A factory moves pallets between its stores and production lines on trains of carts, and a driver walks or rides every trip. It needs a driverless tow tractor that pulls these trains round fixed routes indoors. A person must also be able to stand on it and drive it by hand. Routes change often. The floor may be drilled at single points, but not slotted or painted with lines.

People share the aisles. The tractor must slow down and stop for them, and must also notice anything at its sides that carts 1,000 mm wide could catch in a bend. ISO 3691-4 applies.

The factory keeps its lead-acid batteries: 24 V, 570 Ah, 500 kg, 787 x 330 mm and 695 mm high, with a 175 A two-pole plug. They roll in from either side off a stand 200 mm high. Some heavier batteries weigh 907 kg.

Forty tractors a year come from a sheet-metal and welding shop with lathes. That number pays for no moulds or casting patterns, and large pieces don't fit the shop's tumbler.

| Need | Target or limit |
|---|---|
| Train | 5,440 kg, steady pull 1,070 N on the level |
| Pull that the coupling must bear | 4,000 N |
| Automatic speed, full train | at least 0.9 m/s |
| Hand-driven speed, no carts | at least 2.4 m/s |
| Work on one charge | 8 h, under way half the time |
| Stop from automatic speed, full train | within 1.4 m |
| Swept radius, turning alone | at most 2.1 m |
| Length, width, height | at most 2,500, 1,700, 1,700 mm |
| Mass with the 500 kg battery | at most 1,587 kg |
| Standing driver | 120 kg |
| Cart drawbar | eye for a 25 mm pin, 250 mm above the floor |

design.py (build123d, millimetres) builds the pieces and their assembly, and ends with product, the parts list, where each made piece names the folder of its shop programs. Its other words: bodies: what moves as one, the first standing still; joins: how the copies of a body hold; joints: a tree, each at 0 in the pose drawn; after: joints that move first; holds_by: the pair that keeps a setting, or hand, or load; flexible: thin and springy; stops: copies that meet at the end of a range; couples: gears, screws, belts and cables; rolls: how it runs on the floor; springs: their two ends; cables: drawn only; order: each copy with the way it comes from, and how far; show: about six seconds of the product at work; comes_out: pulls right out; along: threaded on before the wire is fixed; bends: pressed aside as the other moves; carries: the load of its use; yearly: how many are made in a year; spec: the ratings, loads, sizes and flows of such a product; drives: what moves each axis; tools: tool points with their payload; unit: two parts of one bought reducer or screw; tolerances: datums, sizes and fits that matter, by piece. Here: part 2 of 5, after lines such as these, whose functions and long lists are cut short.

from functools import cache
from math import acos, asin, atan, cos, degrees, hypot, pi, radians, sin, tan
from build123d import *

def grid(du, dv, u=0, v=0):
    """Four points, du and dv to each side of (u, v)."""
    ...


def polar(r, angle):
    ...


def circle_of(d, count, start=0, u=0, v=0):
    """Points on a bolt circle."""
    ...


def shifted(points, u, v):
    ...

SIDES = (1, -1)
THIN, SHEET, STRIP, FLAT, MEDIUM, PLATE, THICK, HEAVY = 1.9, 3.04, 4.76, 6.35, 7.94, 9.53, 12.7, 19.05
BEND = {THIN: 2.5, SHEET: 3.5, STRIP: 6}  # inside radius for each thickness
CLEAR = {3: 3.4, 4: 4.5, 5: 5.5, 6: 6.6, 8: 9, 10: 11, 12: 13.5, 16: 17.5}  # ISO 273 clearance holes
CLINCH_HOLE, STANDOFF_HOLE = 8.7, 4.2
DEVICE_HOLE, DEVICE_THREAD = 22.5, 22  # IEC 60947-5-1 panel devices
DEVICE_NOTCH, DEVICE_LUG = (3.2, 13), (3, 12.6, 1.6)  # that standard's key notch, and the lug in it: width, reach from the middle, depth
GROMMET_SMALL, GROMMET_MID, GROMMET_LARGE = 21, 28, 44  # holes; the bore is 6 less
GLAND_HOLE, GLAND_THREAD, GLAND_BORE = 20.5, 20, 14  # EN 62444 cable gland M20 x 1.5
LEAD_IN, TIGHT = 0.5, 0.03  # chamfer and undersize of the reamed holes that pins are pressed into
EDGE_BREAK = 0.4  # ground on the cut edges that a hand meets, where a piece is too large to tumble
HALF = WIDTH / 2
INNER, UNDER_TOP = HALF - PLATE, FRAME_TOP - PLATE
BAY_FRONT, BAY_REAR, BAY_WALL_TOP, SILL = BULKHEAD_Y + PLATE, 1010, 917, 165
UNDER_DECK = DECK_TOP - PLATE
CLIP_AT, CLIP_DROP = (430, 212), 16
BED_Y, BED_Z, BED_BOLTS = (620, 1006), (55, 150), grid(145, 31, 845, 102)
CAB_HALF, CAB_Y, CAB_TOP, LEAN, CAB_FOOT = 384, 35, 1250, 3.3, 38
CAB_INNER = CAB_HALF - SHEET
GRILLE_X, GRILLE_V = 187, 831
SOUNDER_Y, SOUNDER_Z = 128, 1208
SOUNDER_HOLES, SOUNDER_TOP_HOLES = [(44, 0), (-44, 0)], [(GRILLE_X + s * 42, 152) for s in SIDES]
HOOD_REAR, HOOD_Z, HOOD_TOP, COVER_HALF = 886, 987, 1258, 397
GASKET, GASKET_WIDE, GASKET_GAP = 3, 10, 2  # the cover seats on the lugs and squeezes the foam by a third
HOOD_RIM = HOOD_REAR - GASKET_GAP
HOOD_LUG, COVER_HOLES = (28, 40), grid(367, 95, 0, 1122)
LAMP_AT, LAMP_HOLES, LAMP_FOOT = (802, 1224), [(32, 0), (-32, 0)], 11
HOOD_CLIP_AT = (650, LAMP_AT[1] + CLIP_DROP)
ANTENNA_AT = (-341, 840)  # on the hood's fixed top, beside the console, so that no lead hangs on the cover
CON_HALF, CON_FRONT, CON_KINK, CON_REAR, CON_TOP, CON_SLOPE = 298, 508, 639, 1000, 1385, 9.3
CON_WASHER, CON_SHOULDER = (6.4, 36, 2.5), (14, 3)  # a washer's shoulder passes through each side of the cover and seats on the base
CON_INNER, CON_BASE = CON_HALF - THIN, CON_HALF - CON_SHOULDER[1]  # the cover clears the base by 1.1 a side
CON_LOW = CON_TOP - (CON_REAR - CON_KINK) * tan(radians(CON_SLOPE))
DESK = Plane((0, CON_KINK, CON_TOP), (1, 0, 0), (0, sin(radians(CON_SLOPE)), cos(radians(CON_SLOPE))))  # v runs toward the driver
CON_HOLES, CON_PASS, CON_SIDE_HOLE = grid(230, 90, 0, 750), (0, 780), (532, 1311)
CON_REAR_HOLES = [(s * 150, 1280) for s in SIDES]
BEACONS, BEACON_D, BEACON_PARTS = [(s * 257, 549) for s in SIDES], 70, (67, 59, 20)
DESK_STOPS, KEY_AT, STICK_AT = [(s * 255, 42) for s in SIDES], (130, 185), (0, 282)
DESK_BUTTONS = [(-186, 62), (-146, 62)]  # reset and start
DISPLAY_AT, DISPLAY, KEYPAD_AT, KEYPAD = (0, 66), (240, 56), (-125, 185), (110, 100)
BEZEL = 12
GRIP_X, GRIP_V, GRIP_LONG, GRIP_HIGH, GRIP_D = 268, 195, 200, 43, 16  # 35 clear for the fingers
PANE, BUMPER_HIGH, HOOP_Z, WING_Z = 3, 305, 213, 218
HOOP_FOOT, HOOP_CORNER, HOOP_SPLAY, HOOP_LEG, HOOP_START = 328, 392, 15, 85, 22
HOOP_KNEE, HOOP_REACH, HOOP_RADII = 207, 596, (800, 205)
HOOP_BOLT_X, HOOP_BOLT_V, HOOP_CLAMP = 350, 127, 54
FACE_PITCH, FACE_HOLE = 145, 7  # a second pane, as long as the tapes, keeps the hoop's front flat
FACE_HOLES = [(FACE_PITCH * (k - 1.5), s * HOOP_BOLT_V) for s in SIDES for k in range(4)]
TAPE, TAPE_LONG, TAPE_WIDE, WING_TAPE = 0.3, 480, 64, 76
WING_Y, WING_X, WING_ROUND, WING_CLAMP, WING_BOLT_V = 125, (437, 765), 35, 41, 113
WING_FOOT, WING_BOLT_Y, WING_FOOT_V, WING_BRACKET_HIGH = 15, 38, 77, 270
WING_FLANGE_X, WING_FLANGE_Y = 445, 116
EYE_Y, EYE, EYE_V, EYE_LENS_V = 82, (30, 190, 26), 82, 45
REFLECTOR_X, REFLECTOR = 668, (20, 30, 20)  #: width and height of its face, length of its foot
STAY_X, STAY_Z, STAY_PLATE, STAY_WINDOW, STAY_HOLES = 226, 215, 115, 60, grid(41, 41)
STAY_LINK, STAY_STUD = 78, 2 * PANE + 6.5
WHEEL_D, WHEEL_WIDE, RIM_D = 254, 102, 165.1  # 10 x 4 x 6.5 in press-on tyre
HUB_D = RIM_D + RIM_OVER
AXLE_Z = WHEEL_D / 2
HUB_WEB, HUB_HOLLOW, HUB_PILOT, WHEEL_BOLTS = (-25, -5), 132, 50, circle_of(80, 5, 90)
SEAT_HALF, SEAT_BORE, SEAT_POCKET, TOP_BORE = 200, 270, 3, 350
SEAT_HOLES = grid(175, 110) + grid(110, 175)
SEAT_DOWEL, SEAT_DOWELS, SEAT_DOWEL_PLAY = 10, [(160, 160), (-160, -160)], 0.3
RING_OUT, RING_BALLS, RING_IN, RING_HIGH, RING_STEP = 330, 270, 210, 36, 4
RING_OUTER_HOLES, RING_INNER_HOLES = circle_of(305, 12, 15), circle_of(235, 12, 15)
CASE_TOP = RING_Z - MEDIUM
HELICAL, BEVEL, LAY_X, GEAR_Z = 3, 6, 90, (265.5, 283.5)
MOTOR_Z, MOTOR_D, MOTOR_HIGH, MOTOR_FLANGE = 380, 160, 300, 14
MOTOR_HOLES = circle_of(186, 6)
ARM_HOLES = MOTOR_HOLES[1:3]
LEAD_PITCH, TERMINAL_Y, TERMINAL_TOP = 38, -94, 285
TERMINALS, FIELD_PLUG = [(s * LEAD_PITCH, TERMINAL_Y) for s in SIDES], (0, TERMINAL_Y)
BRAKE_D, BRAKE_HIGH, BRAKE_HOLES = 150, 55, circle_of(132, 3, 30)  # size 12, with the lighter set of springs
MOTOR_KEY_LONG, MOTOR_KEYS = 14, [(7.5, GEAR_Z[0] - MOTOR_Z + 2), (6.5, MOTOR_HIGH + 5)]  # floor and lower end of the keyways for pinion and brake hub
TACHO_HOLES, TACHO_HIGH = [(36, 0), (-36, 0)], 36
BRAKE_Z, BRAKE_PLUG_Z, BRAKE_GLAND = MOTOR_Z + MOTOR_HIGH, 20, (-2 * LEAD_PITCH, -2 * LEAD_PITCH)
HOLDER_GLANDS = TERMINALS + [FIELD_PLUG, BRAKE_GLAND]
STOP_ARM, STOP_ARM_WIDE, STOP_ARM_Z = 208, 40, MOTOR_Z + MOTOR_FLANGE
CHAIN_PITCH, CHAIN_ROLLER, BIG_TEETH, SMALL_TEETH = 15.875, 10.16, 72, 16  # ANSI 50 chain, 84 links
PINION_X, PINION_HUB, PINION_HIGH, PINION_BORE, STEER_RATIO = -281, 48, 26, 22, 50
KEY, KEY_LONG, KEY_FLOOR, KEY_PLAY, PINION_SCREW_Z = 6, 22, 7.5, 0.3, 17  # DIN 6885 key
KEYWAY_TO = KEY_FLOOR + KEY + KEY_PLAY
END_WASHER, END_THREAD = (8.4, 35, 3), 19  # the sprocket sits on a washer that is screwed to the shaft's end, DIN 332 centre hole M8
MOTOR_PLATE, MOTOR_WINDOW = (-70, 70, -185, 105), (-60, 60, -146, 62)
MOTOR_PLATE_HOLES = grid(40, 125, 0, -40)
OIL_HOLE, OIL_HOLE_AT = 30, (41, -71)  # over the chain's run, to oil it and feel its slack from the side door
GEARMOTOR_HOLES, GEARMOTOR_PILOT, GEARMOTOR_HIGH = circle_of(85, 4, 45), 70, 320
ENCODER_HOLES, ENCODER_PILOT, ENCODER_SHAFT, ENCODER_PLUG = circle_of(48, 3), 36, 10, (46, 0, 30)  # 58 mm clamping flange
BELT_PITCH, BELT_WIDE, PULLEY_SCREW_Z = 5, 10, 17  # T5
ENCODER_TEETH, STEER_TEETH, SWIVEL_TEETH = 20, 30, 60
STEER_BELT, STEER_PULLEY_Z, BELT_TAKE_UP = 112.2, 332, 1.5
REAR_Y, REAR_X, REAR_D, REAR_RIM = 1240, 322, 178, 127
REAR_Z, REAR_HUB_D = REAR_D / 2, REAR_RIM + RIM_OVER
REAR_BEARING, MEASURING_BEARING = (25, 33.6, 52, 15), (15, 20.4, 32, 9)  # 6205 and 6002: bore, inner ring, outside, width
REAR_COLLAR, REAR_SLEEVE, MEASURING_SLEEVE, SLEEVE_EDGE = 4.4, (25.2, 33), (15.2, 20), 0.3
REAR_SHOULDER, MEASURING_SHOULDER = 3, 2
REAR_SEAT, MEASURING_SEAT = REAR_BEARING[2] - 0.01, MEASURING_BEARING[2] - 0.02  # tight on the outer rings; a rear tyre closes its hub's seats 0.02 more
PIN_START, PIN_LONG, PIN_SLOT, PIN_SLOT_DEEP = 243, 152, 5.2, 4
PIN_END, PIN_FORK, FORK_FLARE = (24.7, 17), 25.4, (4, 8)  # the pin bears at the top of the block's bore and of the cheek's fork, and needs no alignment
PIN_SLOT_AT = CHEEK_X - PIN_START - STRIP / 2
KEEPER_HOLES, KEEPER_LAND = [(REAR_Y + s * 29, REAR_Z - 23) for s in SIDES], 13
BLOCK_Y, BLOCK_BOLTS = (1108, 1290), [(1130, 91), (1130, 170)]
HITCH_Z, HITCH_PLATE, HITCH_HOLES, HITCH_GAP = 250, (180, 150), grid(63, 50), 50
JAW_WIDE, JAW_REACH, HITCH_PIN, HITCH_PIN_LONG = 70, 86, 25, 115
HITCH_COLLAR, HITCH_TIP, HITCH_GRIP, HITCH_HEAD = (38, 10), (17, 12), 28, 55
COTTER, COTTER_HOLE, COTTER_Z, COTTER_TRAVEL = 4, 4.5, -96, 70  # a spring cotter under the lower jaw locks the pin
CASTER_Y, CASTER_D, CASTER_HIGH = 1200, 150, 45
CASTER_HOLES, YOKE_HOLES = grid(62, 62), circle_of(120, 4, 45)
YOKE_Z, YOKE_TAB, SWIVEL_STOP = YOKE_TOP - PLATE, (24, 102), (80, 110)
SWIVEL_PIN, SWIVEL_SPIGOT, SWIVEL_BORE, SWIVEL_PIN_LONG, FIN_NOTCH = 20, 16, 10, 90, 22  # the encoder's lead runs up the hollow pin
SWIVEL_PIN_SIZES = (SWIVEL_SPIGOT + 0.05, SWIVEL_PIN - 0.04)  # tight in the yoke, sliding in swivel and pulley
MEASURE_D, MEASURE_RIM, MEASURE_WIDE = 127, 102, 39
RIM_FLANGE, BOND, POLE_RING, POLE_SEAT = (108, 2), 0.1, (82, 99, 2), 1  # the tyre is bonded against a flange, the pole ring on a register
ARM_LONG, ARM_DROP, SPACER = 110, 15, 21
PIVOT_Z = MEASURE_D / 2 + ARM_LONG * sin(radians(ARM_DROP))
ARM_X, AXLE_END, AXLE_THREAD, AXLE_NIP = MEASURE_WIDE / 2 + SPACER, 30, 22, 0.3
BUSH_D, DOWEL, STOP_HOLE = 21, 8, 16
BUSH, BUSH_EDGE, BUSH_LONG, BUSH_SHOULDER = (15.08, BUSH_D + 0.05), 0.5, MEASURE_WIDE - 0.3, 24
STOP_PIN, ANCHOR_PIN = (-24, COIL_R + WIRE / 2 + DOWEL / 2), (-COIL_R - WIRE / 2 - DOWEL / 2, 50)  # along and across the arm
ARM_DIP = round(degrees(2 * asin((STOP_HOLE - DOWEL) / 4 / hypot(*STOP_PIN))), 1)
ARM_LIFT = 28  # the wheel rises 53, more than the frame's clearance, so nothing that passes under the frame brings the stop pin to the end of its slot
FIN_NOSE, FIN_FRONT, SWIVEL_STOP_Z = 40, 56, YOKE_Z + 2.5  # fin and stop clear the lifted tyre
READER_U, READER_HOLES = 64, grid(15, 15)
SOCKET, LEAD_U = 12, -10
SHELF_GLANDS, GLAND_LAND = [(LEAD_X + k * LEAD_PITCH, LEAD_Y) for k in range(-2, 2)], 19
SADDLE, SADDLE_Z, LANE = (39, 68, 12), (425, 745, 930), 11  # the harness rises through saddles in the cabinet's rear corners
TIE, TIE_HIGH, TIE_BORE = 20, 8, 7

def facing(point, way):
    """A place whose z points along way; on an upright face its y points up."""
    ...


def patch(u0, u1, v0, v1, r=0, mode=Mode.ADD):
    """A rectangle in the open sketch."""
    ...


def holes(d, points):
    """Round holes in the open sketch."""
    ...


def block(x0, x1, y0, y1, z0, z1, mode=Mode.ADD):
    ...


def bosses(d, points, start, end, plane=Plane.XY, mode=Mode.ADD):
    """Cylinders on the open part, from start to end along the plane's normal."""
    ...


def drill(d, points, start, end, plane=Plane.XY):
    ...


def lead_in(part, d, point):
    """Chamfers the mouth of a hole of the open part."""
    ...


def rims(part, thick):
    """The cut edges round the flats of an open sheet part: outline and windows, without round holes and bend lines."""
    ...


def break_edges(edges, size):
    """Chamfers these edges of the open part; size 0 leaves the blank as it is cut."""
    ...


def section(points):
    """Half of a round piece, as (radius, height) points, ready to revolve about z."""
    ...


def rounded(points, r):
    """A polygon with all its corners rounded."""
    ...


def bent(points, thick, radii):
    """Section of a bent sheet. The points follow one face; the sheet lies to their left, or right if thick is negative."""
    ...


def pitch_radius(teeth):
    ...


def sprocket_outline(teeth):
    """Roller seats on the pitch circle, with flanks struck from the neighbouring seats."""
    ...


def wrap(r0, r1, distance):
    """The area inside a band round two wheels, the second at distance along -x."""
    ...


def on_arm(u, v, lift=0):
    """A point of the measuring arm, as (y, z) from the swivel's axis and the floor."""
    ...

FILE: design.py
def make_sounder_bracket():
    under = CAB_TOP - SHEET
    with BuildPart() as part:
        with BuildSketch(Plane.YZ):
            add(bent([(SOUNDER_Y, SOUNDER_Z - 24), (SOUNDER_Y, under), (SOUNDER_Y + 38, under)], -SHEET, [BEND[SHEET]]))
        extrude(amount=56, both=True)
        drill(CLINCH_HOLE, shifted(SOUNDER_TOP_HOLES, -GRILLE_X, 0), under - SHEET, under)
        drill(3, shifted(SOUNDER_HOLES, 0, SOUNDER_Z), -SOUNDER_Y, -SOUNDER_Y - SHEET, Plane.XZ)
        drill(18, [(0, SOUNDER_Z)], -SOUNDER_Y, -SOUNDER_Y - SHEET, Plane.XZ)
    return part.part


def make_sounder():
    with BuildPart() as part:
        with BuildSketch():
            SlotOverall(102, 24)
            holes(CLEAR[3], SOUNDER_HOLES)
        extrude(amount=4)
        revolve(section([(0, -12), (6, -12), (6, 0), (33, 0), (33, 38), (29, 38), (10, 22), (0, 22)]), Axis.Z)
    return part.part


# ================================================================ hood and console
def make_hood_shell(edge_break=EDGE_BREAK):
    with BuildPart() as part:
        with BuildSketch(Plane.XZ.offset(-BAY_FRONT)):
            add(bent([(CAB_HALF, HOOD_Z), (CAB_HALF, HOOD_TOP), (-CAB_HALF, HOOD_TOP), (-CAB_HALF, HOOD_Z)], SHEET, [BEND[SHEET]] * 2))
        extrude(amount=BAY_FRONT - HOOD_RIM)
        drill(CLINCH_HOLE, CON_HOLES, HOOD_TOP - SHEET, HOOD_TOP)
        drill(GROMMET_LARGE, [CON_PASS], HOOD_TOP - SHEET, HOOD_TOP)
        drill(DEVICE_HOLE, [ANTENNA_AT], HOOD_TOP - SHEET, HOOD_TOP)
        drill(4, shifted(LAMP_HOLES, *LAMP_AT), -HALF, HALF, Plane.YZ)
        drill(CLEAR[8], [HOOD_CLIP_AT], -HALF, HALF, Plane.YZ)
        drill(14, [LAMP_AT], -HALF, HALF, Plane.YZ)
        front = rims(part, SHEET).group_by(Axis.Y)[0]
        root = front.filter_by(lambda edge: abs(edge.center().X) < CAB_HALF - 1 and edge.center().Z < HOOD_TOP - 1)  # of the weld to the bulkhead
        break_edges(rims(part, SHEET) - root, edge_break)
    return part.part


def make_hood_floor():
    with BuildPart() as part:
        with BuildSketch():
            patch(-CAB_INNER, CAB_INNER, BAY_FRONT, HOOD_RIM)
        extrude(amount=SHEET)
    return part.part


def make_hood_lug():
    with BuildPart() as part:
        with BuildSketch(Plane.XZ) as lug:
            patch(-HOOD_LUG[0] / 2, CAB_INNER - COVER_HOLES[0][0], -HOOD_LUG[1] / 2, HOOD_LUG[1] / 2)
            fillet(lug.vertices().group_by(Axis.X)[0], 6)
            holes(6, [(0, 0)])
        extrude(amount=PLATE)
    return part.part


def make_hood_cover(edge_break=EDGE_BREAK):
    with BuildPart() as part:
        with BuildSketch(Plane.XZ):
            patch(-COVER_HALF, COVER_HALF, HOOD_Z, HOOD_TOP - 0.5, 4)
            holes(8, COVER_HOLES)
        extrude(amount=-STRIP)
        break_edges(rims(part, STRIP), edge_break)
    return part.part


def make_hood_gasket():
    x, top = CAB_INNER + 0.3, HOOD_TOP - 0.5
    with BuildPart() as part:
        with BuildSketch(Plane.XZ):
            patch(-x - GASKET_WIDE, x + GASKET_WIDE, HOOD_Z, top)
            patch(-x, x, HOOD_Z + GASKET_WIDE, top - GASKET_WIDE, mode=Mode.SUBTRACT)
        extrude(amount=GASKET)
    return part.part


def make_turn_lamp():
    with BuildPart() as part:
        with BuildSketch():
            RectangleRounded(90, 38, 10)
        extrude(amount=16)
        fillet(part.edges().group_by(Axis.Z)[-1], 6)
        bosses(10, [(0, 0)], 0, -SOCKET)
        drill(CLEAR[4], LAMP_HOLES, 0, LAMP_FOOT)
        drill(8, LAMP_HOLES, LAMP_FOOT, 16)
    return part.part


def make_console_base():
    """A floor with a wall at each side and a lip at the rear."""
    rear, inner = CON_REAR - THIN, CON_BASE
    with BuildPart() as part:
        with BuildSketch(Plane.XZ.offset(-CON_FRONT - 4)):
            add(bent([(-inner, HOOD_TOP + 70), (-inner, HOOD_TOP), (inner, HOOD_TOP), (inner, HOOD_TOP + 70)], THIN, [BEND[THIN]] * 2))
        extrude(amount=CON_FRONT + 4 - (rear - 10))
        with BuildSketch(Plane.YZ):
            add(bent([(rear - 10, HOOD_TOP), (rear, HOOD_TOP), (rear, HOOD_TOP + 36)], THIN, [BEND[THIN]]))
        extrude(amount=inner - 10, both=True)
        with BuildSketch(Plane.YZ):
            Polygon((CON_KINK, HOOD_TOP + 70), (rear - 10, HOOD_TOP + 30), (rear - 10, HOOD_TOP + 70), align=None)
        extrude(amount=CON_HALF, both=True, mode=Mode.SUBTRACT)
        drill(8, CON_HOLES, HOOD_TOP, HOOD_TOP + THIN)
        drill(GROMMET_LARGE, [CON_PASS], HOOD_TOP, HOOD_TOP + THIN)
        drill(CLINCH_HOLE, [CON_SIDE_HOLE], -CON_HALF, CON_HALF, Plane.YZ)
        drill(CLINCH_HOLE, CON_REAR_HOLES, -rear, THIN - rear, Plane.XZ)
    return part.part


def make_console_cover(edge_break=EDGE_BREAK):
    with BuildPart() as part:
        with BuildSketch(Plane.YZ):
            add(bent([(CON_FRONT, HOOD_TOP + 1), (CON_FRONT, CON_TOP), (CON_KINK, CON_TOP), (CON_REAR, CON_LOW), (CON_REAR, HOOD_TOP + 1)], -THIN, [BEND[THIN]] * 3))
        extrude(amount=CON_INNER, both=True)
        drill(DEVICE_HOLE, BEACONS, CON_TOP - THIN, CON_TOP)
        drill(DEVICE_HOLE, DESK_STOPS + DESK_BUTTONS + [KEY_AT, STICK_AT], -3, 1, DESK)
        with BuildSketch(DESK):
            with Locations(KEY_AT, STICK_AT):
                patch(-DEVICE_NOTCH[0] / 2, DEVICE_NOTCH[0] / 2, -DEVICE_NOTCH[1], 0)
        extrude(amount=-3, mode=Mode.SUBTRACT)
        drill(CLEAR[6], grid(GRIP_X, GRIP_LONG / 2, 0, GRIP_V), -3, 1, DESK)
        for (u, v), (wide, high) in ((DISPLAY_AT, DISPLAY), (KEYPAD_AT, KEYPAD)):
            with BuildSketch(DESK):
                with Locations((u, v)):
                    RectangleRounded(wide - 2 * BEZEL + 1, high - 2 * BEZEL + 1, 2)
            extrude(amount=-3, mode=Mode.SUBTRACT)
            drill(CLEAR[4], bezel_holes((wide, high), u, v), -3, 1, DESK)
        drill(7.5, CON_REAR_HOLES, -CON_REAR, THIN - CON_REAR, Plane.XZ)
        break_edges(rims(part, THIN).filter_by(Axis.X).group_by(Axis.Z)[0], edge_break)
    return part.part


def make_console_side(edge_break=EDGE_BREAK):
    with BuildPart() as part:
        with BuildSketch(Plane.YZ) as side:
            Polygon((CON_FRONT, HOOD_TOP + 1), (CON_REAR, HOOD_TOP + 1), (CON_REAR, CON_LOW), (CON_KINK, CON_TOP), (CON_FRONT, CON_TOP), align=None)
            fillet(side.vertices().filter_by(lambda v: v.Y > HOOD_TOP + 2), BEND[THIN] + THIN)
            holes(CON_SHOULDER[0] + 1.5, [CON_SIDE_HOLE])
        extrude(amount=THIN)
        break_edges(rims(part, THIN), edge_break)
    return part.part


def make_console_washer():
    (bore, outside, thick), (shoulder, long) = CON_WASHER, CON_SHOULDER
    with BuildPart() as part:
        bosses(outside, [(0, 0)], 0, thick)
        bosses(shoulder, [(0, 0)], -long, 0)
        chamfer(part.edges().sort_by(Axis.Z)[0], LEAD_IN)
        drill(bore, [(0, 0)], -long, thick)
    return part.part


def bezel_holes(size, u=0, v=0):
    return grid(size[0] / 2 - 5, size[1] / 2 - 5, u, v)


def bezel_unit(size, deep):
    """A sealed unit whose bezel lies on the desk, screwed on from below."""
    wide, high = size
    with BuildPart() as part:
        with BuildSketch():
            RectangleRounded(wide, high, 4)
        extrude(amount=8)
        with BuildSketch():
            RectangleRounded(wide - 2 * BEZEL, high - 2 * BEZEL, 2)
        extrude(amount=-deep)
        bosses(12, [(0, 0)], -deep, -deep - 8)
        drill(4, bezel_holes(size), 0, 7)
    return part.part


def make_display():
    with BuildPart() as part:
        add(bezel_unit(DISPLAY, 28))
        block(-100, 100, -13, 13, 6, 8, Mode.SUBTRACT)
    return part.part


def make_keypad():
    with BuildPart() as part:
        add(bezel_unit(KEYPAD, 14))
        with Locations((0, 0, 9)):
            with GridLocations(21, 19, 4, 4):
                Box(16, 14, 2)
    return part.part


def panel_device(head, deep, keyed=False):
    """A head on a threaded barrel, with its terminals at the barrel's end; a keyed one has a lug under its head that points ahead."""
    wide, reach, high = DEVICE_LUG
    with BuildPart() as part:
        revolve(section([(0, -deep), (8, -deep), (8, 8 - deep), (DEVICE_THREAD / 2, 8 - deep), (DEVICE_THREAD / 2, 0), *head]), Axis.Z)
        if keyed:
            block(-wide / 2, wide / 2, -reach, 0, -high, 0)
    return part.part


def make_stop_button():
    return panel_device([(15, 0), (15, 12), (11, 14), (11, 19), (19.5, 20), (19.5, 30), (15, 35), (0, 37)], 48)


def make_stop_collar():
    with BuildPart() as part:
        revolve(section([(DEVICE_HOLE / 2, 0), (33, 0), (33, 8), (29, 14), (22, 14), (20, 3), (DEVICE_HOLE / 2, 3)]), Axis.Z)
    return part.part


def make_push_button():
    return panel_device([(15, 0), (15, 12), (14, 14), (11.5, 14), (11.5, 19), (10, 20), (0, 20)], 40)


def make_key_switch():
    with BuildPart() as part:
        add(panel_device([(15, 0), (15, 10), (11, 13), (0, 13)], 40, keyed=True))
        block(-1.2, 1.2, -10, 10, 13, 32)
    return part.part


def make_joystick():
    return panel_device([(28, 0), (28, 5), (20, 14), (22, 18), (13, 27), (15, 31), (7, 38), (7, 44), (24, 48), (24, 58), (17, 64), (0, 66)], 22, keyed=True)


def make_antenna():
    return panel_device([(26, 0), (26, 8), (20, 16), (0, 18)], 24)


def make_beacon_base():
    return panel_device([(BEACON_D / 2 - 2, 0), (BEACON_D / 2, 40), (BEACON_D / 2, BEACON_PARTS[0]), (0, BEACON_PARTS[0])], 26)


def make_beacon_lens():
    with BuildPart() as part:
        bosses(BEACON_D, [(0, 0)], 0, BEACON_PARTS[1])
        with BuildSketch():
            Circle(BEACON_D / 2 - 3)
            Circle(9, mode=Mode.SUBTRACT)
        extrude(amount=BEACON_PARTS[1] - 3, mode=Mode.SUBTRACT)
    return part.part


def make_beacon_cap():
    with BuildPart() as part:
        bosses(BEACON_D, [(0, 0)], 0, BEACON_PARTS[2])
        fillet(part.edges().sort_by(Axis.Z)[-1], 4)
    return part.part


def make_device_nut():
    with BuildPart() as part:
        with BuildSketch():
            RegularPolygon(14, 6, major_radius=False)
            holes(DEVICE_THREAD, [(0, 0)])
        extrude(amount=7)
    return part.part


def make_grab_handle():
    with BuildPart() as part:
        with BuildLine(Plane.YZ) as path:
            FilletPolyline((-GRIP_LONG / 2, 0), (-GRIP_LONG / 2, GRIP_HIGH), (GRIP_LONG / 2, GRIP_HIGH), (GRIP_LONG / 2, 0), radius=GRIP_D)
        with BuildSketch(Plane(path.line @ 0, z_dir=path.line % 0)):
            Circle(GRIP_D / 2)
        sweep(path=path.line)
        drill(6, [(0, s * GRIP_LONG / 2) for s in SIDES], 0, 13)
    return part.part


# ================================================================ bumpers
HOOP_WAY = Vector(sin(radians(HOOP_SPLAY)), -cos(radians(HOOP_SPLAY)))
HOOP_FACE = Plane((HOOP_CORNER, 0, 0), HOOP_WAY, (-HOOP_WAY.Y, HOOP_WAY.X, 0))  # outer face of the bracket's leg; u runs forward
HOOP_CLAMP_HOLES = [(HOOP_CLAMP, s * HOOP_BOLT_V) for s in SIDES]
WING_CLAMP_HOLES = [(WING_X[0] + WING_CLAMP / 2, s * WING_BOLT_V) for s in SIDES]


def on_leg(distance):
    return HOOP_CORNER + HOOP_WAY.X * distance, HOOP_WAY.Y * distance


def make_hoop_bracket(edge_break=EDGE_BREAK):
    with BuildPart() as part:
        extrude(bent([(HOOP_FOOT, 0), (HOOP_CORNER, 0), on_leg(HOOP_LEG)], -SHEET, [BEND[SHEET]]), amount=BUMPER_HIGH / 2, both=True)
        drill(CLEAR[8], [(HOOP_BOLT_X, s * HOOP_BOLT_V) for s in SIDES], 0, SHEET, Plane.XZ)
        drill(CLEAR[6], HOOP_CLAMP_HOLES, -SHEET, 0, HOOP_FACE)
        break_edges(rims(part, SHEET), edge_break)
    return part.part


def make_hoop():
    half = [on_leg(HOOP_START), on_leg(HOOP_KNEE), (on_leg(HOOP_KNEE)[0], -HOOP_REACH)]
    with BuildPart() as part:
        extrude(bent(half + [(-x, y) for x, y in half[::-1]], PANE, HOOP_RADII + HOOP_RADII[::-1]), amount=BUMPER_HIGH / 2, both=True)
        for turn in (0, 180):
            drill(8, HOOP_CLAMP_HOLES, 0, PANE, Plane(Rot(0, turn, 0) * HOOP_FACE.location))
        drill(CLEAR[6], [(0, STAY_Z - HOOP_Z)], HOOP_REACH, HOOP_REACH + PANE, Plane.XZ)
        drill(FACE_HOLE, FACE_HOLES, HOOP_REACH, HOOP_REACH + PANE, Plane.XZ)
    return part.part


def make_hoop_panel():
    with BuildPart() as part:
        with BuildSketch(Plane.XZ):
            Rectangle(TAPE_LONG, BUMPER_HIGH)
            holes(FACE_HOLE, FACE_HOLES + [(0, STAY_Z - HOOP_Z)])
        extrude(amount=PANE)
    return part.part


def make_hoop_strip(edge_break=EDGE_BREAK):
    with BuildPart() as part:
        with BuildSketch():
            patch(HOOP_START, HOOP_LEG, -BUMPER_HIGH / 2, BUMPER_HIGH / 2, 3)
            holes(CLEAR[6], HOOP_CLAMP_HOLES)
        extrude(amount=STRIP)
        break_edges(rims(part, STRIP), edge_break)
    return part.part


def make_hoop_tape():
    with BuildPart() as part:
        with BuildSketch(Plane.XZ):
            patch(-TAPE_LONG / 2, TAPE_LONG / 2, BUMPER_HIGH / 2 - TAPE_WIDE, BUMPER_HIGH / 2)
            holes(FACE_HOLE, FACE_HOLES)
        extrude(amount=TAPE)
    return part.part


def make_stay_plate():
    with BuildPart() as part:
        with BuildSketch():
            RectangleRounded(STAY_PLATE, STAY_PLATE, 4)
            holes(CLEAR[6], STAY_HOLES)
            holes(16, [(0, 0)])
        extrude(amount=FLAT)
    return part.part


def make_cord_switch():
    with BuildPart() as part:
        block(-19, 19, -19, 19, -78, 0)
        chamfer(part.edges().filter_by(Axis.Z), 3)
        bosses(16, [(0, 0)], 0, FLAT)
        bosses(6, [(0, 0)], FLAT, FLAT + 8)
        bosses(14, [(0, 0)], -78, -78 - SOCKET)
    return part.part


def make_stay_tensioner():
    with BuildPart() as part:
        revolve(section([(0, -STAY_STUD), (3, -STAY_STUD), (3, 0), (11, 0), (11, 4), (2.5, 6), (2.5, 24), (6, 26), (6, STAY_LINK - 10), (2.5, STAY_LINK - 8), (2.5, STAY_LINK), (0, STAY_LINK)]), Axis.Z)
    return part.part


def make_wing_bracket():
    back, top = WING_Y + PANE + STRIP, WING_BRACKET_HIGH / 2
    with BuildPart() as part:
        with BuildSketch(Plane.XZ.offset(-WING_FOOT)):
            add(bent([(WING_FLANGE_X, top), (HALF, top), (HALF, -top), (WING_FLANGE_X, -top)], STRIP, [BEND[STRIP]] * 2))
        extrude(amount=WING_FOOT - WING_FLANGE_Y)
        extrude(bent([(HALF, WING_FLANGE_Y), (HALF, back), (WING_X[0] + WING_CLAMP, back)], -STRIP, [BEND[STRIP]]), amount=top - STRIP - BEND[STRIP], both=True)
        drill(CLEAR[8], [(WING_BOLT_Y, s * WING_FOOT_V) for s in SIDES], HALF, HALF + STRIP, Plane.YZ)
        drill(16, [(EYE_Y, 0)], HALF, HALF + STRIP, Plane.YZ)
        drill(4, [(EYE_Y, s * EYE_V) for s in SIDES], HALF, HALF + STRIP, Plane.YZ)
        drill(CLEAR[6], WING_CLAMP_HOLES, -back, STRIP - back, Plane.XZ)
    return part.part


def wing_outline(start):
    with BuildSketch() as shape:
        patch(start, WING_X[1], -BUMPER_HIGH / 2, BUMPER_HIGH / 2)
        fillet(shape.vertices().group_by(Axis.X)[-1], WING_ROUND)
    return shape.sketch


def make_wing():
    with BuildPart() as part:
        with BuildSketch(Plane.XZ):
            add(wing_outline(WING_X[0]))
            holes(8, WING_CLAMP_HOLES)
        extrude(amount=-PANE)
    return part.part


def make_wing_strip(edge_break=EDGE_BREAK):
    with BuildPart() as part:
        with BuildSketch(Plane.XZ):
            patch(WING_X[0], WING_X[0] + WING_CLAMP, -BUMPER_HIGH / 2, BUMPER_HIGH / 2, 3)
            holes(CLEAR[6], WING_CLAMP_HOLES)
        extrude(amount=SHEET)
        break_edges(rims(part, SHEET), edge_break)
    return part.part


def make_wing_tape():
    with BuildPart() as part:
        extrude(Plane.XZ * wing_outline(WING_X[1] - WING_TAPE), amount=TAPE)
    return part.part


def make_wing_reflector():
    """Its face looks back at the photocell, and leaves the beams when the wing bends either way."""
    wide, high, foot = REFLECTOR
    with BuildPart() as part:
        with BuildSketch():
            Polygon((0, 0), (0, -wide), (5, -wide), (foot, -2), (foot, 0), align=None)
        extrude(amount=high / 2, both=True)
    return part.part


def make_wing_photocell():
    """Both lenses are aimed at the wing's reflector."""
    wide, high, deep = EYE
    target = Vector(WING_Y - REFLECTOR[0] / 2 - EYE_Y, 0, REFLECTOR_X - HALF - STRIP)
    with BuildPart() as part:
        with BuildSketch():
            RectangleRounded(wide, high, 3)
            holes(CLEAR[4], [(0, s * EYE_V) for s in SIDES])
        extrude(amount=deep)
        for s in SIDES:
            lens = Vector(0, s * EYE_LENS_V, deep)
            drill(18, [(0, 0)], -3, 3, Plane(lens, z_dir=target - lens))
        bosses(12, [(0, 0)], 0, -20)
    return part.part


def make_cable_clip():
    with BuildPart() as part:
        with BuildSketch():
            patch(-8, 8, -CLIP_DROP, 10)
            holes(CLEAR[8], [(0, 0)])
        extrude(amount=1)
        bosses(10, [(-CLIP_DROP, 5)], -8, 8, Plane.YZ)
        drill(7, [(-CLIP_DROP, 5)], -8, 8, Plane.YZ)
    return part.part


def make_cable_tie():
    """A tie on its adhesive base; the lead runs along x."""
    with BuildPart() as part:
        block(-TIE / 2, TIE / 2, -TIE / 2, TIE / 2, 0, TIE_HIGH / 2)
        bosses(TIE_BORE + 2.5, [(0, TIE_HIGH)], -2.5, 2.5, Plane.YZ)
        drill(TIE_BORE, [(0, TIE_HIGH)], -2.5, 2.5, Plane.YZ)
    return part.part


def make_harness_saddle():
    """The leads run along y."""
    wide, deep, long = SADDLE
    with BuildPart() as part:
        with BuildSketch(Plane.XZ):
            patch(-wide / 2, wide / 2, 0, deep, 4)
            patch(2 - wide / 2, wide / 2 - 2, 3, deep - 2, 2, Mode.SUBTRACT)
        extrude(amount=long / 2, both=True)
        block(-wide / 2, wide / 2, -wide / 2, wide / 2, 0, 3)
    return part.part


# ================================================================ drive module
AXLE = Plane((0, 0, AXLE_Z), (0, 1, 0), (1, 0, 0))  # z runs along the wheel's axle
BRAKE_PLUG = facing((0, 0, BRAKE_PLUG_Z), (*BRAKE_GLAND, 0)) * Pos(0, 0, BRAKE_D / 2)

def make_gearbox_case():
    with BuildPart() as part:
        bosses(260, [(0, 0)], CASE_TOP - 20, CASE_TOP)
        bosses(RING_IN - 0.1, [(0, 0)], CASE_TOP, MOTOR_Z)
        with BuildSketch(Plane.XY.offset(AXLE_Z * 2 + 3)):
            add(wrap(80, 45, LAY_X).moved(Pos(LAY_X, 0)))
        extrude(amount=CASE_TOP - AXLE_Z * 2 - 3)
        with BuildSketch(Plane.XY.offset(AXLE_Z)):
            patch(58, 146, -56, 56, 16)
        extrude(amount=AXLE_Z + 3)
        revolve(AXLE * section([(0, 13), (48, 13), (52, 17), (52, 56), (86, 56), (92, 62), (92, 142), (84, 150), (52, 150), (48, 176), (0, 176)]), Axis(AXLE.origin, AXLE.z_dir))
        revolve(AXLE * section([(0, 13), (36, 13), (36, 22), (40, 22), (40, 42), (34, 42), (34, 66), (82, 66), (82, 138), (34, 138), (34, 142), (40, 142), (40, 162), (30, 162), (30, 167), (0, 167)]),
                Axis(AXLE.origin, AXLE.z_dir), mode=Mode.SUBTRACT)
        drill(144, [(LAY_X, 0)], GEAR_Z[0] - 1.5, CASE_TOP - 20)
        drill(47, [(LAY_X, 0)], AXLE_Z + 70, CASE_TOP - 4)
        drill(54, [(0, 0)], GEAR_Z[0] - 1.5, MOTOR_Z)
        drill(120, [(0, 0)], CASE_TOP + 6, MOTOR_Z)
        drill(10, RING_INNER_HOLES, CASE_TOP - 18, CASE_TOP)
        drill(8, MOTOR_HOLES, MOTOR_Z - 22, MOTOR_Z)
        for z, x in ((AXLE_Z - 66, 150), (AXLE_Z + 105, 146)):  # drain plug and breather
            with BuildSketch(Plane.YZ.offset(x)):
                with Locations((0, z)):
                    RegularPolygon(10, 6)
            extrude(amount=9)
    return part.part


def make_gearbox_wheel_shaft():
    """Wheel flange, shaft and crown wheel."""
    face = HUB_WEB[1]
    with BuildPart() as part:
        revolve(section([(0, face - 12), (HUB_PILOT / 2 - 1, face - 12), (HUB_PILOT / 2 - 0.02, face - 11), (HUB_PILOT / 2 - 0.02, face), (55, face), (55, face + 16), (19.98, face + 16), (19.98, 42),
                         (24, 42.1), (24, 108), (54, 108), (54, 100.5), (76, 103.5), (76, 124), (30, 128), (24, 141.9), (19.98, 142), (19.98, 162), (0, 162)]), Axis.Z)
        drill(12, WHEEL_BOLTS, face, face + 16)
    return part.part


def make_gearbox_lay_shaft():
    """Bevel pinion, shaft and helical wheel."""
    with BuildPart() as part:
        revolve(section([(0, AXLE_Z + 54), (9.5, AXLE_Z + 54), (12.5, AXLE_Z + 76), (13, AXLE_Z + 87.9), (9.98, AXLE_Z + 88), (9.98, GEAR_Z[0]), (67.2, GEAR_Z[0]), (67.2, GEAR_Z[1]), (13, GEAR_Z[1]),
                         (13, CASE_TOP - 19.1), (9.98, CASE_TOP - 19), (9.98, CASE_TOP - 5), (0, CASE_TOP - 5)]), Axis.Z)
    return part.part


@cache
def ring(inside, outside, high):
    with BuildPart() as part:
        with BuildSketch():
            Circle(outside / 2)
            Circle(inside / 2, mode=Mode.SUBTRACT)
        extrude(amount=high)
    return part.part


def make_traction_motor_stator():
    r = MOTOR_D / 2
    with BuildPart() as part:
        revolve(section([(17, -6), (59.95, -6), (59.95, 0), (103, 0), (103, MOTOR_FLANGE), (r, MOTOR_FLANGE), (r, MOTOR_HIGH - 4), (r - 4, MOTOR_HIGH), (14, MOTOR_HIGH), (14, 295), (26, 295), (26, 280),
                         (r - 9, 280), (r - 9, 24), (31, 24), (31, 2), (17, 2)]), Axis.Z)
        with BuildSketch(Plane.XY.offset(50)):  # four field poles
            Circle(r - 8)
            Circle(53.5, mode=Mode.SUBTRACT)
            for angle in (0, 90):
                Rectangle(MOTOR_D, 28, rotation=angle, mode=Mode.SUBTRACT)
        extrude(amount=140)
        with Locations((0, 0, 228)):  # brush holders
            with PolarLocations(55.5, 4):
                Box(34, 16, 30)
        block(-LEAD_PITCH - 12, LEAD_PITCH + 12, TERMINAL_Y - 12, 20 - r, 235, 270)
        bosses(18, TERMINALS, 270, TERMINAL_TOP)
        bosses(14, [FIELD_PLUG], 270, TERMINAL_TOP)
        drill(CLEAR[8], MOTOR_HOLES, 0, MOTOR_FLANGE)
        drill(6, BRAKE_HOLES, MOTOR_HIGH - 14, MOTOR_HIGH)
    return part.part


def make_traction_motor_rotor():
    tip = GEAR_Z[0] - MOTOR_Z
    with BuildPart() as part:
        revolve(section([(0, tip), (10.5, tip), (11.01, tip + 0.5), (11.01, tip + 18), (14.98, tip + 18), (14.98, 18), (19, 18.1), (19, 32), (46, 34), (52.5, 50), (52.5, 190), (46, 203), (38, 205), (38, 250),
                         (16, 252), (16, 279.9), (12.48, 280), (12.48, MOTOR_HIGH + 2), (10.01, MOTOR_HIGH + 2), (10.01, MOTOR_HIGH + 22), (5, MOTOR_HIGH + 22), (5, MOTOR_HIGH + BRAKE_HIGH + 26), (0, MOTOR_HIGH + BRAKE_HIGH + 26)]), Axis.Z)
        for floor, z in MOTOR_KEYS:
            block(floor, floor + KEY, -KEY / 2, KEY / 2, z, z + MOTOR_KEY_LONG, Mode.SUBTRACT)
    return part.part


def make_motor_key():
    with BuildPart() as part:
        block(0, KEY, -KEY / 2, KEY / 2, 0, MOTOR_KEY_LONG)
    return part.part


def make_gearbox_pinion():
    with BuildPart() as part:
        add(ring(22, 45, 18))
        block(0, MOTOR_KEYS[0][0] + KEY + KEY_PLAY, -KEY / 2, KEY / 2, 0, 18, Mode.SUBTRACT)
    return part.part


def make_brake_body():
    r = BRAKE_D / 2
    with BuildPart() as part:
        revolve(section([(59, 0), (r, 0), (r, BRAKE_HIGH - 2), (r - 2, BRAKE_HIGH), (19, BRAKE_HIGH), (19, 9.3), (59, 9.3)]), Axis.Z)
        block(r - 1, r + 7, -8, 8, 12, BRAKE_HIGH + 30)  # hand release
        bosses(12, [(0, 0)], -1, SOCKET, Plane(BRAKE_PLUG))
        drill(CLEAR[6], BRAKE_HOLES, 0, BRAKE_HIGH)
        drill(4, TACHO_HOLES, BRAKE_HIGH - 10, BRAKE_HIGH)
    return part.part


def make_brake_disc():
    with BuildPart() as part:
        revolve(section([(10, 2), (17, 2), (17, 0.3), (57.5, 0.3), (57.5, 9), (17, 9), (17, 21), (10, 21)]), Axis.Z)
        block(0, MOTOR_KEYS[1][0] + KEY + KEY_PLAY, -KEY / 2, KEY / 2, 2, 21, Mode.SUBTRACT)
    return part.part


def make_lead_holder():
    """Lies under the brake's screws; its glands grip the slack loops, so that they don't work the motor's terminals or the brake's plug."""
    with BuildPart() as part:
        with BuildSketch():
            Circle(BRAKE_D / 2 - 2)
            patch(-LEAD_PITCH - GLAND_LAND, LEAD_PITCH + GLAND_LAND, TERMINAL_Y - GLAND_LAND, -30, 12)
            patch(BRAKE_GLAND[0] - GLAND_LAND, 0, BRAKE_GLAND[1] - GLAND_LAND, -30, 12)
            holes(BRAKE_D - 32, [(0, 0)])
            holes(CLEAR[6], BRAKE_HOLES)
            holes(GLAND_HOLE, HOLDER_GLANDS)
        extrude(amount=SHEET)
    return part.part


def make_lead_gland():
    """Its seal closes on the lead."""
    with BuildPart() as part:
        revolve(section([(0, -10), (GLAND_THREAD / 2, -10), (GLAND_THREAD / 2, 0), (11, 0), (11, 20), (9, 24), (0, 24)]), Axis.Z)
        hexagon(24, 0, 4)
        hexagon(24, 9, 19)
        drill(GLAND_BORE, [(0, 0)], -10, 24)
    return part.part


def make_gland_nut():
    with BuildPart() as part:
        hexagon(24, 0, 5)
        drill(GLAND_THREAD, [(0, 0)], 0, 5)
    return part.part


def make_traction_encoder():
    with BuildPart() as part:
        revolve(section([(5.05, 0), (42, 0), (42, 4), (29, 4), (29, TACHO_HIGH), (7, TACHO_HIGH), (7, TACHO_HIGH + SOCKET), (0, TACHO_HIGH + SOCKET), (0, 28), (5.05, 28)]), Axis.Z)
        drill(CLEAR[4], TACHO_HOLES, 0, 4)
    return part.part


def make_drive_hub():
    r, w, (near, far), c = HUB_D / 2, WHEEL_WIDE / 2, HUB_WEB, 1
    hollow, bore = HUB_HOLLOW / 2, HUB_PILOT / 2
    with BuildPart() as part:
        revolve(section([(bore, near), (hollow, near), (hollow, c - w), (hollow + c, -w), (r - c, -w), (r, c - w), (r, w - c), (r - c, w), (hollow + c, w), (hollow, w - c), (hollow, far), (bore + c, far), (bore, far - c)]), Axis.Z)
        drill(CLEAR[12], WHEEL_BOLTS, near, far)
    return part.part


@cache
def tyre(outside, inside, wide):
    with BuildPart() as part:
        add(ring(inside, outside, wide).moved(Pos(0, 0, -wide / 2)))
        fillet(part.edges().filter_by(GeomType.CIRCLE).sort_by(SortBy.RADIUS)[-2:], wide / 12)
    return part.part


def make_slewing_ring_outer():
    race, mid = RING_BALLS / 2, -RING_HIGH / 2 - RING_STEP / 2
    with BuildPart() as part:
        revolve(section([(race + 0.1, 0), (race + 0.1, mid + 8.1), (race + 8.2, mid), (race + 0.1, mid - 8.1), (race + 0.1, -RING_HIGH), (RING_OUT / 2 - 0.04, -RING_HIGH), (RING_OUT / 2 - 0.04, -0.8), (RING_OUT / 2 - 0.84, 0)]), Axis.Z)
        drill(12, RING_OUTER_HOLES, -26, 0)
    return part.part


def make_slewing_ring_inner():
    race, mid = RING_BALLS / 2, RING_HIGH / 2 + RING_STEP / 2
    with BuildPart() as part:
        revolve(section([(RING_IN / 2, 0), (race, 0), (race, mid - 8.1), (race + 8.1, mid), (race, mid + 8.1), (race, RING_HIGH), (RING_IN / 2, RING_HIGH)]), Axis.Z)
        drill(CLEAR[10], RING_INNER_HOLES, 0, RING_HIGH)
    return part.part


def make_ring_seat():
    with BuildPart() as part:
        with BuildSketch():
            RectangleRounded(2 * SEAT_HALF, 2 * SEAT_HALF, 40)
            holes(SEAT_BORE, [(0, 0)])
            holes(CLEAR[12], RING_OUTER_HOLES)
            holes(12, SEAT_HOLES)
            holes(SEAT_DOWEL - TIGHT, SEAT_DOWELS)
        extrude(amount=HEAVY)
        for x, y in SEAT_DOWELS:
            lead_in(part, SEAT_DOWEL - TIGHT, (x, y, HEAVY))
        drill(RING_OUT, [(0, 0)], 0, SEAT_POCKET)  # register of the slewing ring
    return part.part


def make_chain_wheel():
    with BuildPart() as part:
        with BuildSketch():
            add(sprocket_outline(BIG_TEETH))
            holes(RING_IN + 0.4, [(0, 0)])
            holes(CLEAR[10], RING_INNER_HOLES)
            holes(24, circle_of(305, 12))
        extrude(amount=MEDIUM)
    return part.part


def make_stop_arm():
    with BuildPart() as part:
        with BuildSketch():
            add(rounded([(-64, 52), (64, 52), (64, 98), (STOP_ARM_WIDE / 2, 128), (STOP_ARM_WIDE / 2, STOP_ARM), (-STOP_ARM_WIDE / 2, STOP_ARM), (-STOP_ARM_WIDE / 2, 128), (-64, 98)], 5))
            holes(MOTOR_D + 2, [(0, 0)])
            holes(CLEAR[8], ARM_HOLES)
        extrude(amount=PLATE)
    return part.part


def make_steering_buffer():
    with BuildPart() as part:
        revolve(section([(0, -9), (4, -9), (4, 0), (15, 0), (15, 13), (13, 15), (0, 15)]), Axis.Z)
    return part.part


def make_limit_switch():
    with BuildPart() as part:
        revolve(section([(0, -48), (4, -48), (4, -38), (6, -38), (6, 6), (5.3, 6), (5.3, 12), (0, 12)]), Axis.Z)
    return part.part


# ================================================================ steering drive
def make_motor_plate():
    with BuildPart() as part:
        with BuildSketch():
            patch(*MOTOR_PLATE, 10)
            holes(8, MOTOR_PLATE_HOLES)
            holes(GEARMOTOR_PILOT + 0.4, [(0, 0)])
            holes(CLEAR[8], GEARMOTOR_HOLES)
            holes(OIL_HOLE, [OIL_HOLE_AT])
            holes(ENCODER_PILOT + BELT_TAKE_UP + 0.5, [(0, -STEER_BELT)])  # wide holes let the encoder tension its belt
            holes(4 + BELT_TAKE_UP, shifted(ENCODER_HOLES, 0, -STEER_BELT))
        extrude(amount=PLATE)
    return part.part


def make_steering_gearmotor_case():
    with BuildPart() as part:
        revolve(section([(12.55, -6), (GEARMOTOR_PILOT / 2, -6), (GEARMOTOR_PILOT / 2, 0), (52.5, 0), (52.5, 118), (47.5, 123), (47.5, GEARMOTOR_HIGH - 4), (43.5, GEARMOTOR_HIGH), (9, GEARMOTOR_HIGH),
                         (9, GEARMOTOR_HIGH + SOCKET), (0, GEARMOTOR_HIGH + SOCKET), (0, 305), (6.05, 305), (6.05, 290), (41, 290), (41, 255), (31, 255), (31, 150), (41, 150), (41, 135), (6.05, 135), (6.05, 115),
                         (44, 115), (44, 40), (12.55, 40)]), Axis.Z)
        drill(8, GEARMOTOR_HOLES, 0, 16)
    return part.part


def make_steering_gearmotor_shaft():
    """Output shaft with its planet carrier."""
    tip, r = CASE_TOP - UNDER_TOP, PINION_BORE / 2 - 0.01
    with BuildPart() as part:
        revolve(section([(0, tip), (r - 1, tip), (r, tip + 1), (r, -8), (12.5, -8), (12.5, 40.1), (43, 40.1), (43, 112), (7, 112), (7, 80), (0, 80)]), Axis.Z)
        block(KEY_FLOOR, r + 1, -KEY / 2, KEY / 2, tip + 2, tip + 2 + KEY_LONG, Mode.SUBTRACT)
        drill(8, [(0, 0)], tip, tip + END_THREAD)
    return part.part


def make_steering_motor_rotor():
    with BuildPart() as part:
        revolve(section([(0, 84), (6, 84), (6, 135.1), (10, 135.1), (10, 145), (30, 150), (30, 255), (18, 260), (18, 285), (9, 285), (9, 289.9), (6, 289.9), (6, 303), (0, 303)]), Axis.Z)
    return part.part


def make_sprocket_key():
    with BuildPart() as part:
        block(KEY_FLOOR, KEY_FLOOR + KEY, -KEY / 2, KEY / 2, 0, KEY_LONG)
    return part.part


def make_steering_sprocket():
    with BuildPart() as part:
        extrude(sprocket_outline(SMALL_TEETH), amount=MEDIUM)
        bosses(PINION_HUB, [(0, 0)], MEDIUM, PINION_HIGH)
        drill(PINION_BORE, [(0, 0)], 0, PINION_HIGH)
        chamfer(part.edges().filter_by(GeomType.CIRCLE).group_by(Axis.Z)[-1], 0.5)
        block(0, KEYWAY_TO, -KEY / 2, KEY / 2, 0, PINION_HIGH, Mode.SUBTRACT)
        drill(6, [(0, PINION_SCREW_Z)], 0, PINION_HUB, Plane.YZ)
    return part.part


def make_steering_chain():
    big, small = pitch_radius(BIG_TEETH), pitch_radius(SMALL_TEETH)
    on_big = [polar(big, 360 * k / BIG_TEETH) for k in range(25)]
    on_small = shifted([polar(small, 180 - 360 * k / SMALL_TEETH) for k in (2, 1, 0)], PINION_X, 0)
    (x0, y0), (x1, y1) = on_big[-1], on_small[0]
    links = round(hypot(x1 - x0, y1 - y0) / CHAIN_PITCH)
    half = on_big + [(x0 + (x1 - x0) * k / links, y0 + (y1 - y0) * k / links) for k in range(1, links)] + on_small
    pins = half + [(x, -y) for x, y in half[1:-1]]
    with BuildPart() as part:
        with BuildSketch(Plane.XY.offset(4.8), Plane.XY.offset(-8.8)):  # link plates
            add(wrap(big + 5.5, small + 5.5, -PINION_X))
            add(wrap(big - 5.5, small - 5.5, -PINION_X), mode=Mode.SUBTRACT)
            with Locations(*pins):
                Circle(7.4)
        extrude(amount=4)
        bosses(CHAIN_ROLLER, pins, -4.8, 4.8)
    return part.part


def belt_radius(teeth):
    return teeth * BELT_PITCH / 2 / pi - 0.42


@cache
def pulley(teeth, bore, hub, flanged=False):
    r = belt_radius(teeth)
    with BuildPart() as part:
        with BuildSketch(Plane.XY.offset(1)):
            Circle(r)
            with PolarLocations(r, teeth):
                Polygon((-1.2, -0.9), (0.3, -1.45), (0.3, 1.45), (-1.2, 0.9), align=None, mode=Mode.SUBTRACT)
        extrude(amount=BELT_WIDE + 1)
        for z in (0, BELT_WIDE + 2):
            bosses(2 * r + 5 if flanged else hub, [(0, 0)], z, z + 1)
        bosses(hub, [(0, 0)], BELT_WIDE + 3, PULLEY_SCREW_Z + 4)
        drill(bore, [(0, 0)], 0, PULLEY_SCREW_Z + 4)
        drill(4, [(0, PULLEY_SCREW_Z)], 0, hub, Plane.YZ)
    return part.part


def belt(teeth, distance):
    big, small = belt_radius(teeth) + 0.01, belt_radius(ENCODER_TEETH) + 0.01
    with BuildPart() as part:
        with BuildSketch(Plane.XY.offset(1.5)):
            add(wrap(big + 1, small + 1, distance))
            add(wrap(big, small, distance), mode=Mode.SUBTRACT)
        extrude(amount=BELT_WIDE)
    return part.part


def make_angle_encoder():
    with BuildPart() as part:
        revolve(section([(5.05, -10), (ENCODER_PILOT / 2, -10), (ENCODER_PILOT / 2, 0), (29, 0), (29, 43), (27, 45), (0, 45), (0, 26), (22, 26), (22, 20), (5.05, 20)]), Axis.Z)
        bosses(14, [ENCODER_PLUG[1:]], 27, ENCODER_PLUG[0], Plane.YZ)
        drill(4, ENCODER_HOLES, 0, 9)
    return part.part


def make_encoder_shaft():
    r = ENCODER_SHAFT / 2 - 0.01
    with BuildPart() as part:
        revolve(section([(0, -35), (r - 0.5, -35), (r, -34.5), (r, 20.1), (20, 20.1), (20, 22), (r, 22), (r, 25.9), (0, 25.9)]), Axis.Z)
    return part.part


# ================================================================ rear wheels and hitch
def hub_section(rim, wide, bearing, bore, dish):
    """A wheel hub with a bearing seat in each face."""
    r, w, seat, deep, c = rim / 2, wide / 2, bore / 2, bearing[3], 0.6
    half = [(seat - dish, w - deep), (seat, w - deep), (seat, w - c), (seat + c, w), (r - 1, w), (r, w - 1)]
    return section(half + [(a, -b) for a, b in half[::-1]])


def make_rear_hub():
    with BuildPart() as part:
        revolve(hub_section(REAR_HUB_D, WHEEL_WIDE, REAR_BEARING, REAR_SEAT, REAR_SHOULDER), Axis.Z)
    return part.part


def sleeve_section(inside, outside, long, c=SLEEVE_EDGE):
    a, b = inside / 2, outside / 2
    return section([(a, c), (a + c, 0), (b - c, 0), (b, c), (b, long - c), (b - c, long), (a + c, long), (a, long - c)])


def make_rear_spacer():
    with BuildPart() as part:
        revolve(sleeve_section(*REAR_SLEEVE, WHEEL_WIDE - 2 * REAR_BEARING[3]), Axis.Z)
    return part.part


def make_rear_collar():
    with BuildPart() as part:
        revolve(sleeve_section(*REAR_SLEEVE, REAR_COLLAR), Axis.Z)
    return part.part


def make_rear_pin():
    r, end, step = REAR_BEARING[0] / 2 - 0.015, PIN_END[0] / 2, PIN_LONG - PIN_END[1]
    with BuildPart() as part:
        revolve(section([(0, 0), (r - 1, 0), (r, 1), (r, step - 0.3), (end, step), (end, PIN_LONG - 2), (end - 1, PIN_LONG), (0, PIN_LONG)]), Axis.Z)
        block(-r, r, REAR_BEARING[0] / 2 - PIN_SLOT_DEEP, r + 1, PIN_SLOT_AT - PIN_SLOT / 2, PIN_SLOT_AT + PIN_SLOT / 2, Mode.SUBTRACT)
    return part.part


def make_pin_keeper():
    """Closes the cheek's fork and stands in the pin's slot."""
    (rear, z), (front, _) = KEEPER_HOLES
    with BuildPart() as part:
        with BuildSketch(Plane.YZ):
            patch(front - KEEPER_LAND, rear + KEEPER_LAND, z - KEEPER_LAND, REAR_Z - REAR_BEARING[0] / 2 + PIN_SLOT_DEEP - 0.2, 3)
            holes(CLEAR[8], KEEPER_HOLES)
        extrude(amount=STRIP)
    return part.part


def make_axle_block():
    """Its top edge bears under the deck, whose seam to the side plate is welded from above."""
    with BuildPart() as part:
        with BuildSketch(Plane.YZ):
            patch(*BLOCK_Y, BED_Z[0], UNDER_DECK, 6)
            holes(REAR_BEARING[0], [(REAR_Y, REAR_Z - (REAR_BEARING[0] - PIN_END[0]) / 2 + 0.02)])
            holes(10, BLOCK_BOLTS)
        extrude(amount=HEAVY)
    return part.part


def make_hitch_plate():
    with BuildPart() as part:
        with BuildSketch(Plane.XZ):
            RectangleRounded(*HITCH_PLATE, 10)
            holes(CLEAR[16], HITCH_HOLES)
        extrude(amount=-HEAVY)
    return part.part


def make_hitch_jaw():
    with BuildPart() as part:
        with BuildSketch():
            patch(-JAW_WIDE / 2, JAW_WIDE / 2, -JAW_REACH, 0)
            Circle(JAW_WIDE / 2)
            holes(HITCH_PIN + 1.5, [(0, 0)])
        extrude(amount=HEAVY)
    return part.part


def make_hitch_pin():
    r, grip, (collar, collar_high), (tip, tip_long) = HITCH_PIN / 2, HITCH_GRIP / 2, HITCH_COLLAR, HITCH_TIP
    with BuildPart() as part:
        revolve(section([(0, -HITCH_PIN_LONG), (tip / 2, -HITCH_PIN_LONG), (r, tip_long - HITCH_PIN_LONG), (r, 0), (collar / 2, 0), (collar / 2, collar_high - 1), (collar / 2 - 1, collar_high),
                         (grip, collar_high), (grip, HITCH_HEAD - 2), (grip - 2, HITCH_HEAD), (0, HITCH_HEAD)]), Axis.Z)
        drill(COTTER_HOLE, [(0, COTTER_Z)], -r, r, Plane.YZ)
    return part.part


def make_hitch_cotter():
    """Its straight leg goes through the pin; its bowed leg springs over the pin and presses on it."""
    with BuildPart() as part:
        with BuildLine() as wire:
            FilletPolyline((-28, 0), (58, 0), (58, 22), (36, 22), (16, 6.8), (0, 16.8), (-16, 6.8), (-32, 18), radius=7)
        with BuildSketch(Plane(wire.line @ 0, z_dir=wire.line % 0)):
            Circle(COTTER / 2)
        sweep(path=wire.line)
    return part.part


# ================================================================ measuring wheel
def make_swivel_race():
    with BuildPart() as part:
        with BuildSketch():
            RectangleRounded(156, 156, 10)
            holes(30, [(0, 0)])
            holes(8, CASTER_HOLES)
        extrude(amount=-12)
        revolve(section([(55.1, -12), (CASTER_D / 2, -12), (CASTER_D / 2, -30), (55.1, -30), (55.1, -26), (60.1, -21), (55.1, -16)]), Axis.Z)
    return part.part


def make_swivel_table():
    with BuildPart() as part:
        revolve(section([(SWIVEL_PIN / 2, -CASTER_HIGH), (CASTER_D / 2, -CASTER_HIGH), (CASTER_D / 2, -32), (55, -32), (55, -26), (60, -21), (55, -16), (55, -14), (40, -14), (40, -32), (SWIVEL_PIN / 2, -32)]), Axis.Z)
        drill(8, YOKE_HOLES, -CASTER_HIGH, 12 - CASTER_HIGH)
    return part.part


def make_yoke_disc():
    with BuildPart() as part:
        with BuildSketch():
            Circle(CASTER_D / 2)
            patch(-YOKE_TAB[0] / 2, YOKE_TAB[0] / 2, -YOKE_TAB[1], 0, 3)
            holes(CLEAR[8], YOKE_HOLES)
            holes(SWIVEL_SPIGOT, [(0, 0)])
        extrude(amount=PLATE)
        lead_in(part, SWIVEL_SPIGOT, (0, 0, PLATE))
    return part.part


def make_swivel_pin():
    """Pressed into the yoke up to its shoulder, it centres the yoke in the swivel and carries the pulley."""
    bore, spigot, r, top, c = SWIVEL_BORE / 2, SWIVEL_PIN_SIZES[0] / 2, SWIVEL_PIN_SIZES[1] / 2, SWIVEL_PIN_LONG, LEAD_IN
    with BuildPart() as part:
        revolve(section([(bore, c), (bore + c, 0), (spigot - c, 0), (spigot, c), (spigot, PLATE), (r, PLATE), (r, top - c), (r - c, top), (bore + c, top), (bore, top - c)]), Axis.Z)
    return part.part


def make_yoke_fin():
    """The arm's stop pin runs in its curved slot."""
    track = Edge.make_three_point_arc(*(on_arm(*STOP_PIN, k * (ARM_LIFT - ARM_DIP) / 2) for k in range(3)))
    with BuildPart() as part:
        with BuildSketch(Plane.YZ):
            with BuildLine():
                nose = CenterArc((0, PIVOT_Z), FIN_NOSE, 215, 145)
                Polyline(nose @ 1, (FIN_NOSE, YOKE_Z), (-FIN_FRONT, YOKE_Z), (-FIN_FRONT, PIVOT_Z + 10), nose @ 0)
            make_face()
            holes(BUSH_D, [(0, PIVOT_Z)])
            SlotArc(track, STOP_HOLE, mode=Mode.SUBTRACT)
            holes(DOWEL - TIGHT, [on_arm(*ANCHOR_PIN)])
            with Locations((0, YOKE_Z)):
                SlotOverall(2 * FIN_NOTCH, FIN_NOTCH, rotation=90, mode=Mode.SUBTRACT)
        extrude(amount=HEAVY / 2, both=True)
        lead_in(part, BUSH_D, (HEAVY / 2, 0, PIVOT_Z))
        lead_in(part, DOWEL - TIGHT, (HEAVY / 2, *on_arm(*ANCHOR_PIN)))
    return part.part


def make_pivot_bush():
    """Pressed into the fin up to its shoulder."""
    a, b, big, c, step = BUSH[0] / 2, BUSH[1] / 2, BUSH_SHOULDER / 2, BUSH_EDGE, (BUSH_LONG - HEAVY) / 2
    with BuildPart() as part:
        revolve(section([(a, c), (a + c, 0), (big - c, 0), (big, c), (big, step), (b, step), (b, BUSH_LONG - c), (b - c, BUSH_LONG), (a + c, BUSH_LONG), (a, BUSH_LONG - c)]), Axis.Z)
    return part.part


def make_measuring_arm():
    with BuildPart() as part:
        with BuildSketch(Plane.YZ):
            patch(-45, ARM_LONG + 36, -34, 34, 6)
            holes(12.2, [(0, 0), (ARM_LONG, 0)])
            holes(DOWEL - TIGHT, [STOP_PIN])
            holes(17, [(READER_U, 0)])
            holes(4, shifted(READER_HOLES, READER_U, 0))
        extrude(amount=THICK)
        lead_in(part, DOWEL - TIGHT, (THICK, *STOP_PIN))
    return part.part


def axle_section(shoulder):
    r = MEASURING_BEARING[0] / 2 - 0.01
    half = [(0, shoulder + AXLE_END), (4.8, shoulder + AXLE_END), (6, shoulder + AXLE_END - 1.2), (6, shoulder), (r - 0.5, shoulder), (r, shoulder - 0.5)]
    return section(half + [(a, -b) for a, b in half[::-1]])


def make_measuring_axle():
    """Its shoulders stand back, so that the nuts clamp spacers and bearings."""
    with BuildPart() as part:
        revolve(axle_section(ARM_X - AXLE_NIP), Axis.Z)
    return part.part


def make_pivot_axle():
    """The nuts clamp the arms on its shoulders, so that the bush keeps its end play."""
    with BuildPart() as part:
        revolve(axle_section(ARM_X), Axis.Z)
    return part.part


def make_measuring_spacer():
    with BuildPart() as part:
        revolve(sleeve_section(*MEASURING_SLEEVE, SPACER), Axis.Z)
    return part.part


def make_measuring_hub():
    r, w, flange, register = MEASURE_RIM / 2, MEASURE_WIDE / 2, RIM_FLANGE[0] / 2, (POLE_RING[0] - BOND) / 2
    with BuildPart() as part:
        revolve(hub_section(MEASURE_RIM, MEASURE_WIDE, MEASURING_BEARING, MEASURING_SEAT, MEASURING_SHOULDER), Axis.Z)
        revolve(section([(r - 2, -w), (flange - 0.5, -w), (flange, 0.5 - w), (flange, RIM_FLANGE[1] - w), (r - 2, RIM_FLANGE[1] - w)]), Axis.Z)
        revolve(section([(register, w), (register, w - POLE_SEAT), (r - 0.5, w - POLE_SEAT), (r, w - POLE_SEAT - 0.5), (r, w)]), Axis.Z, mode=Mode.SUBTRACT)
    return part.part
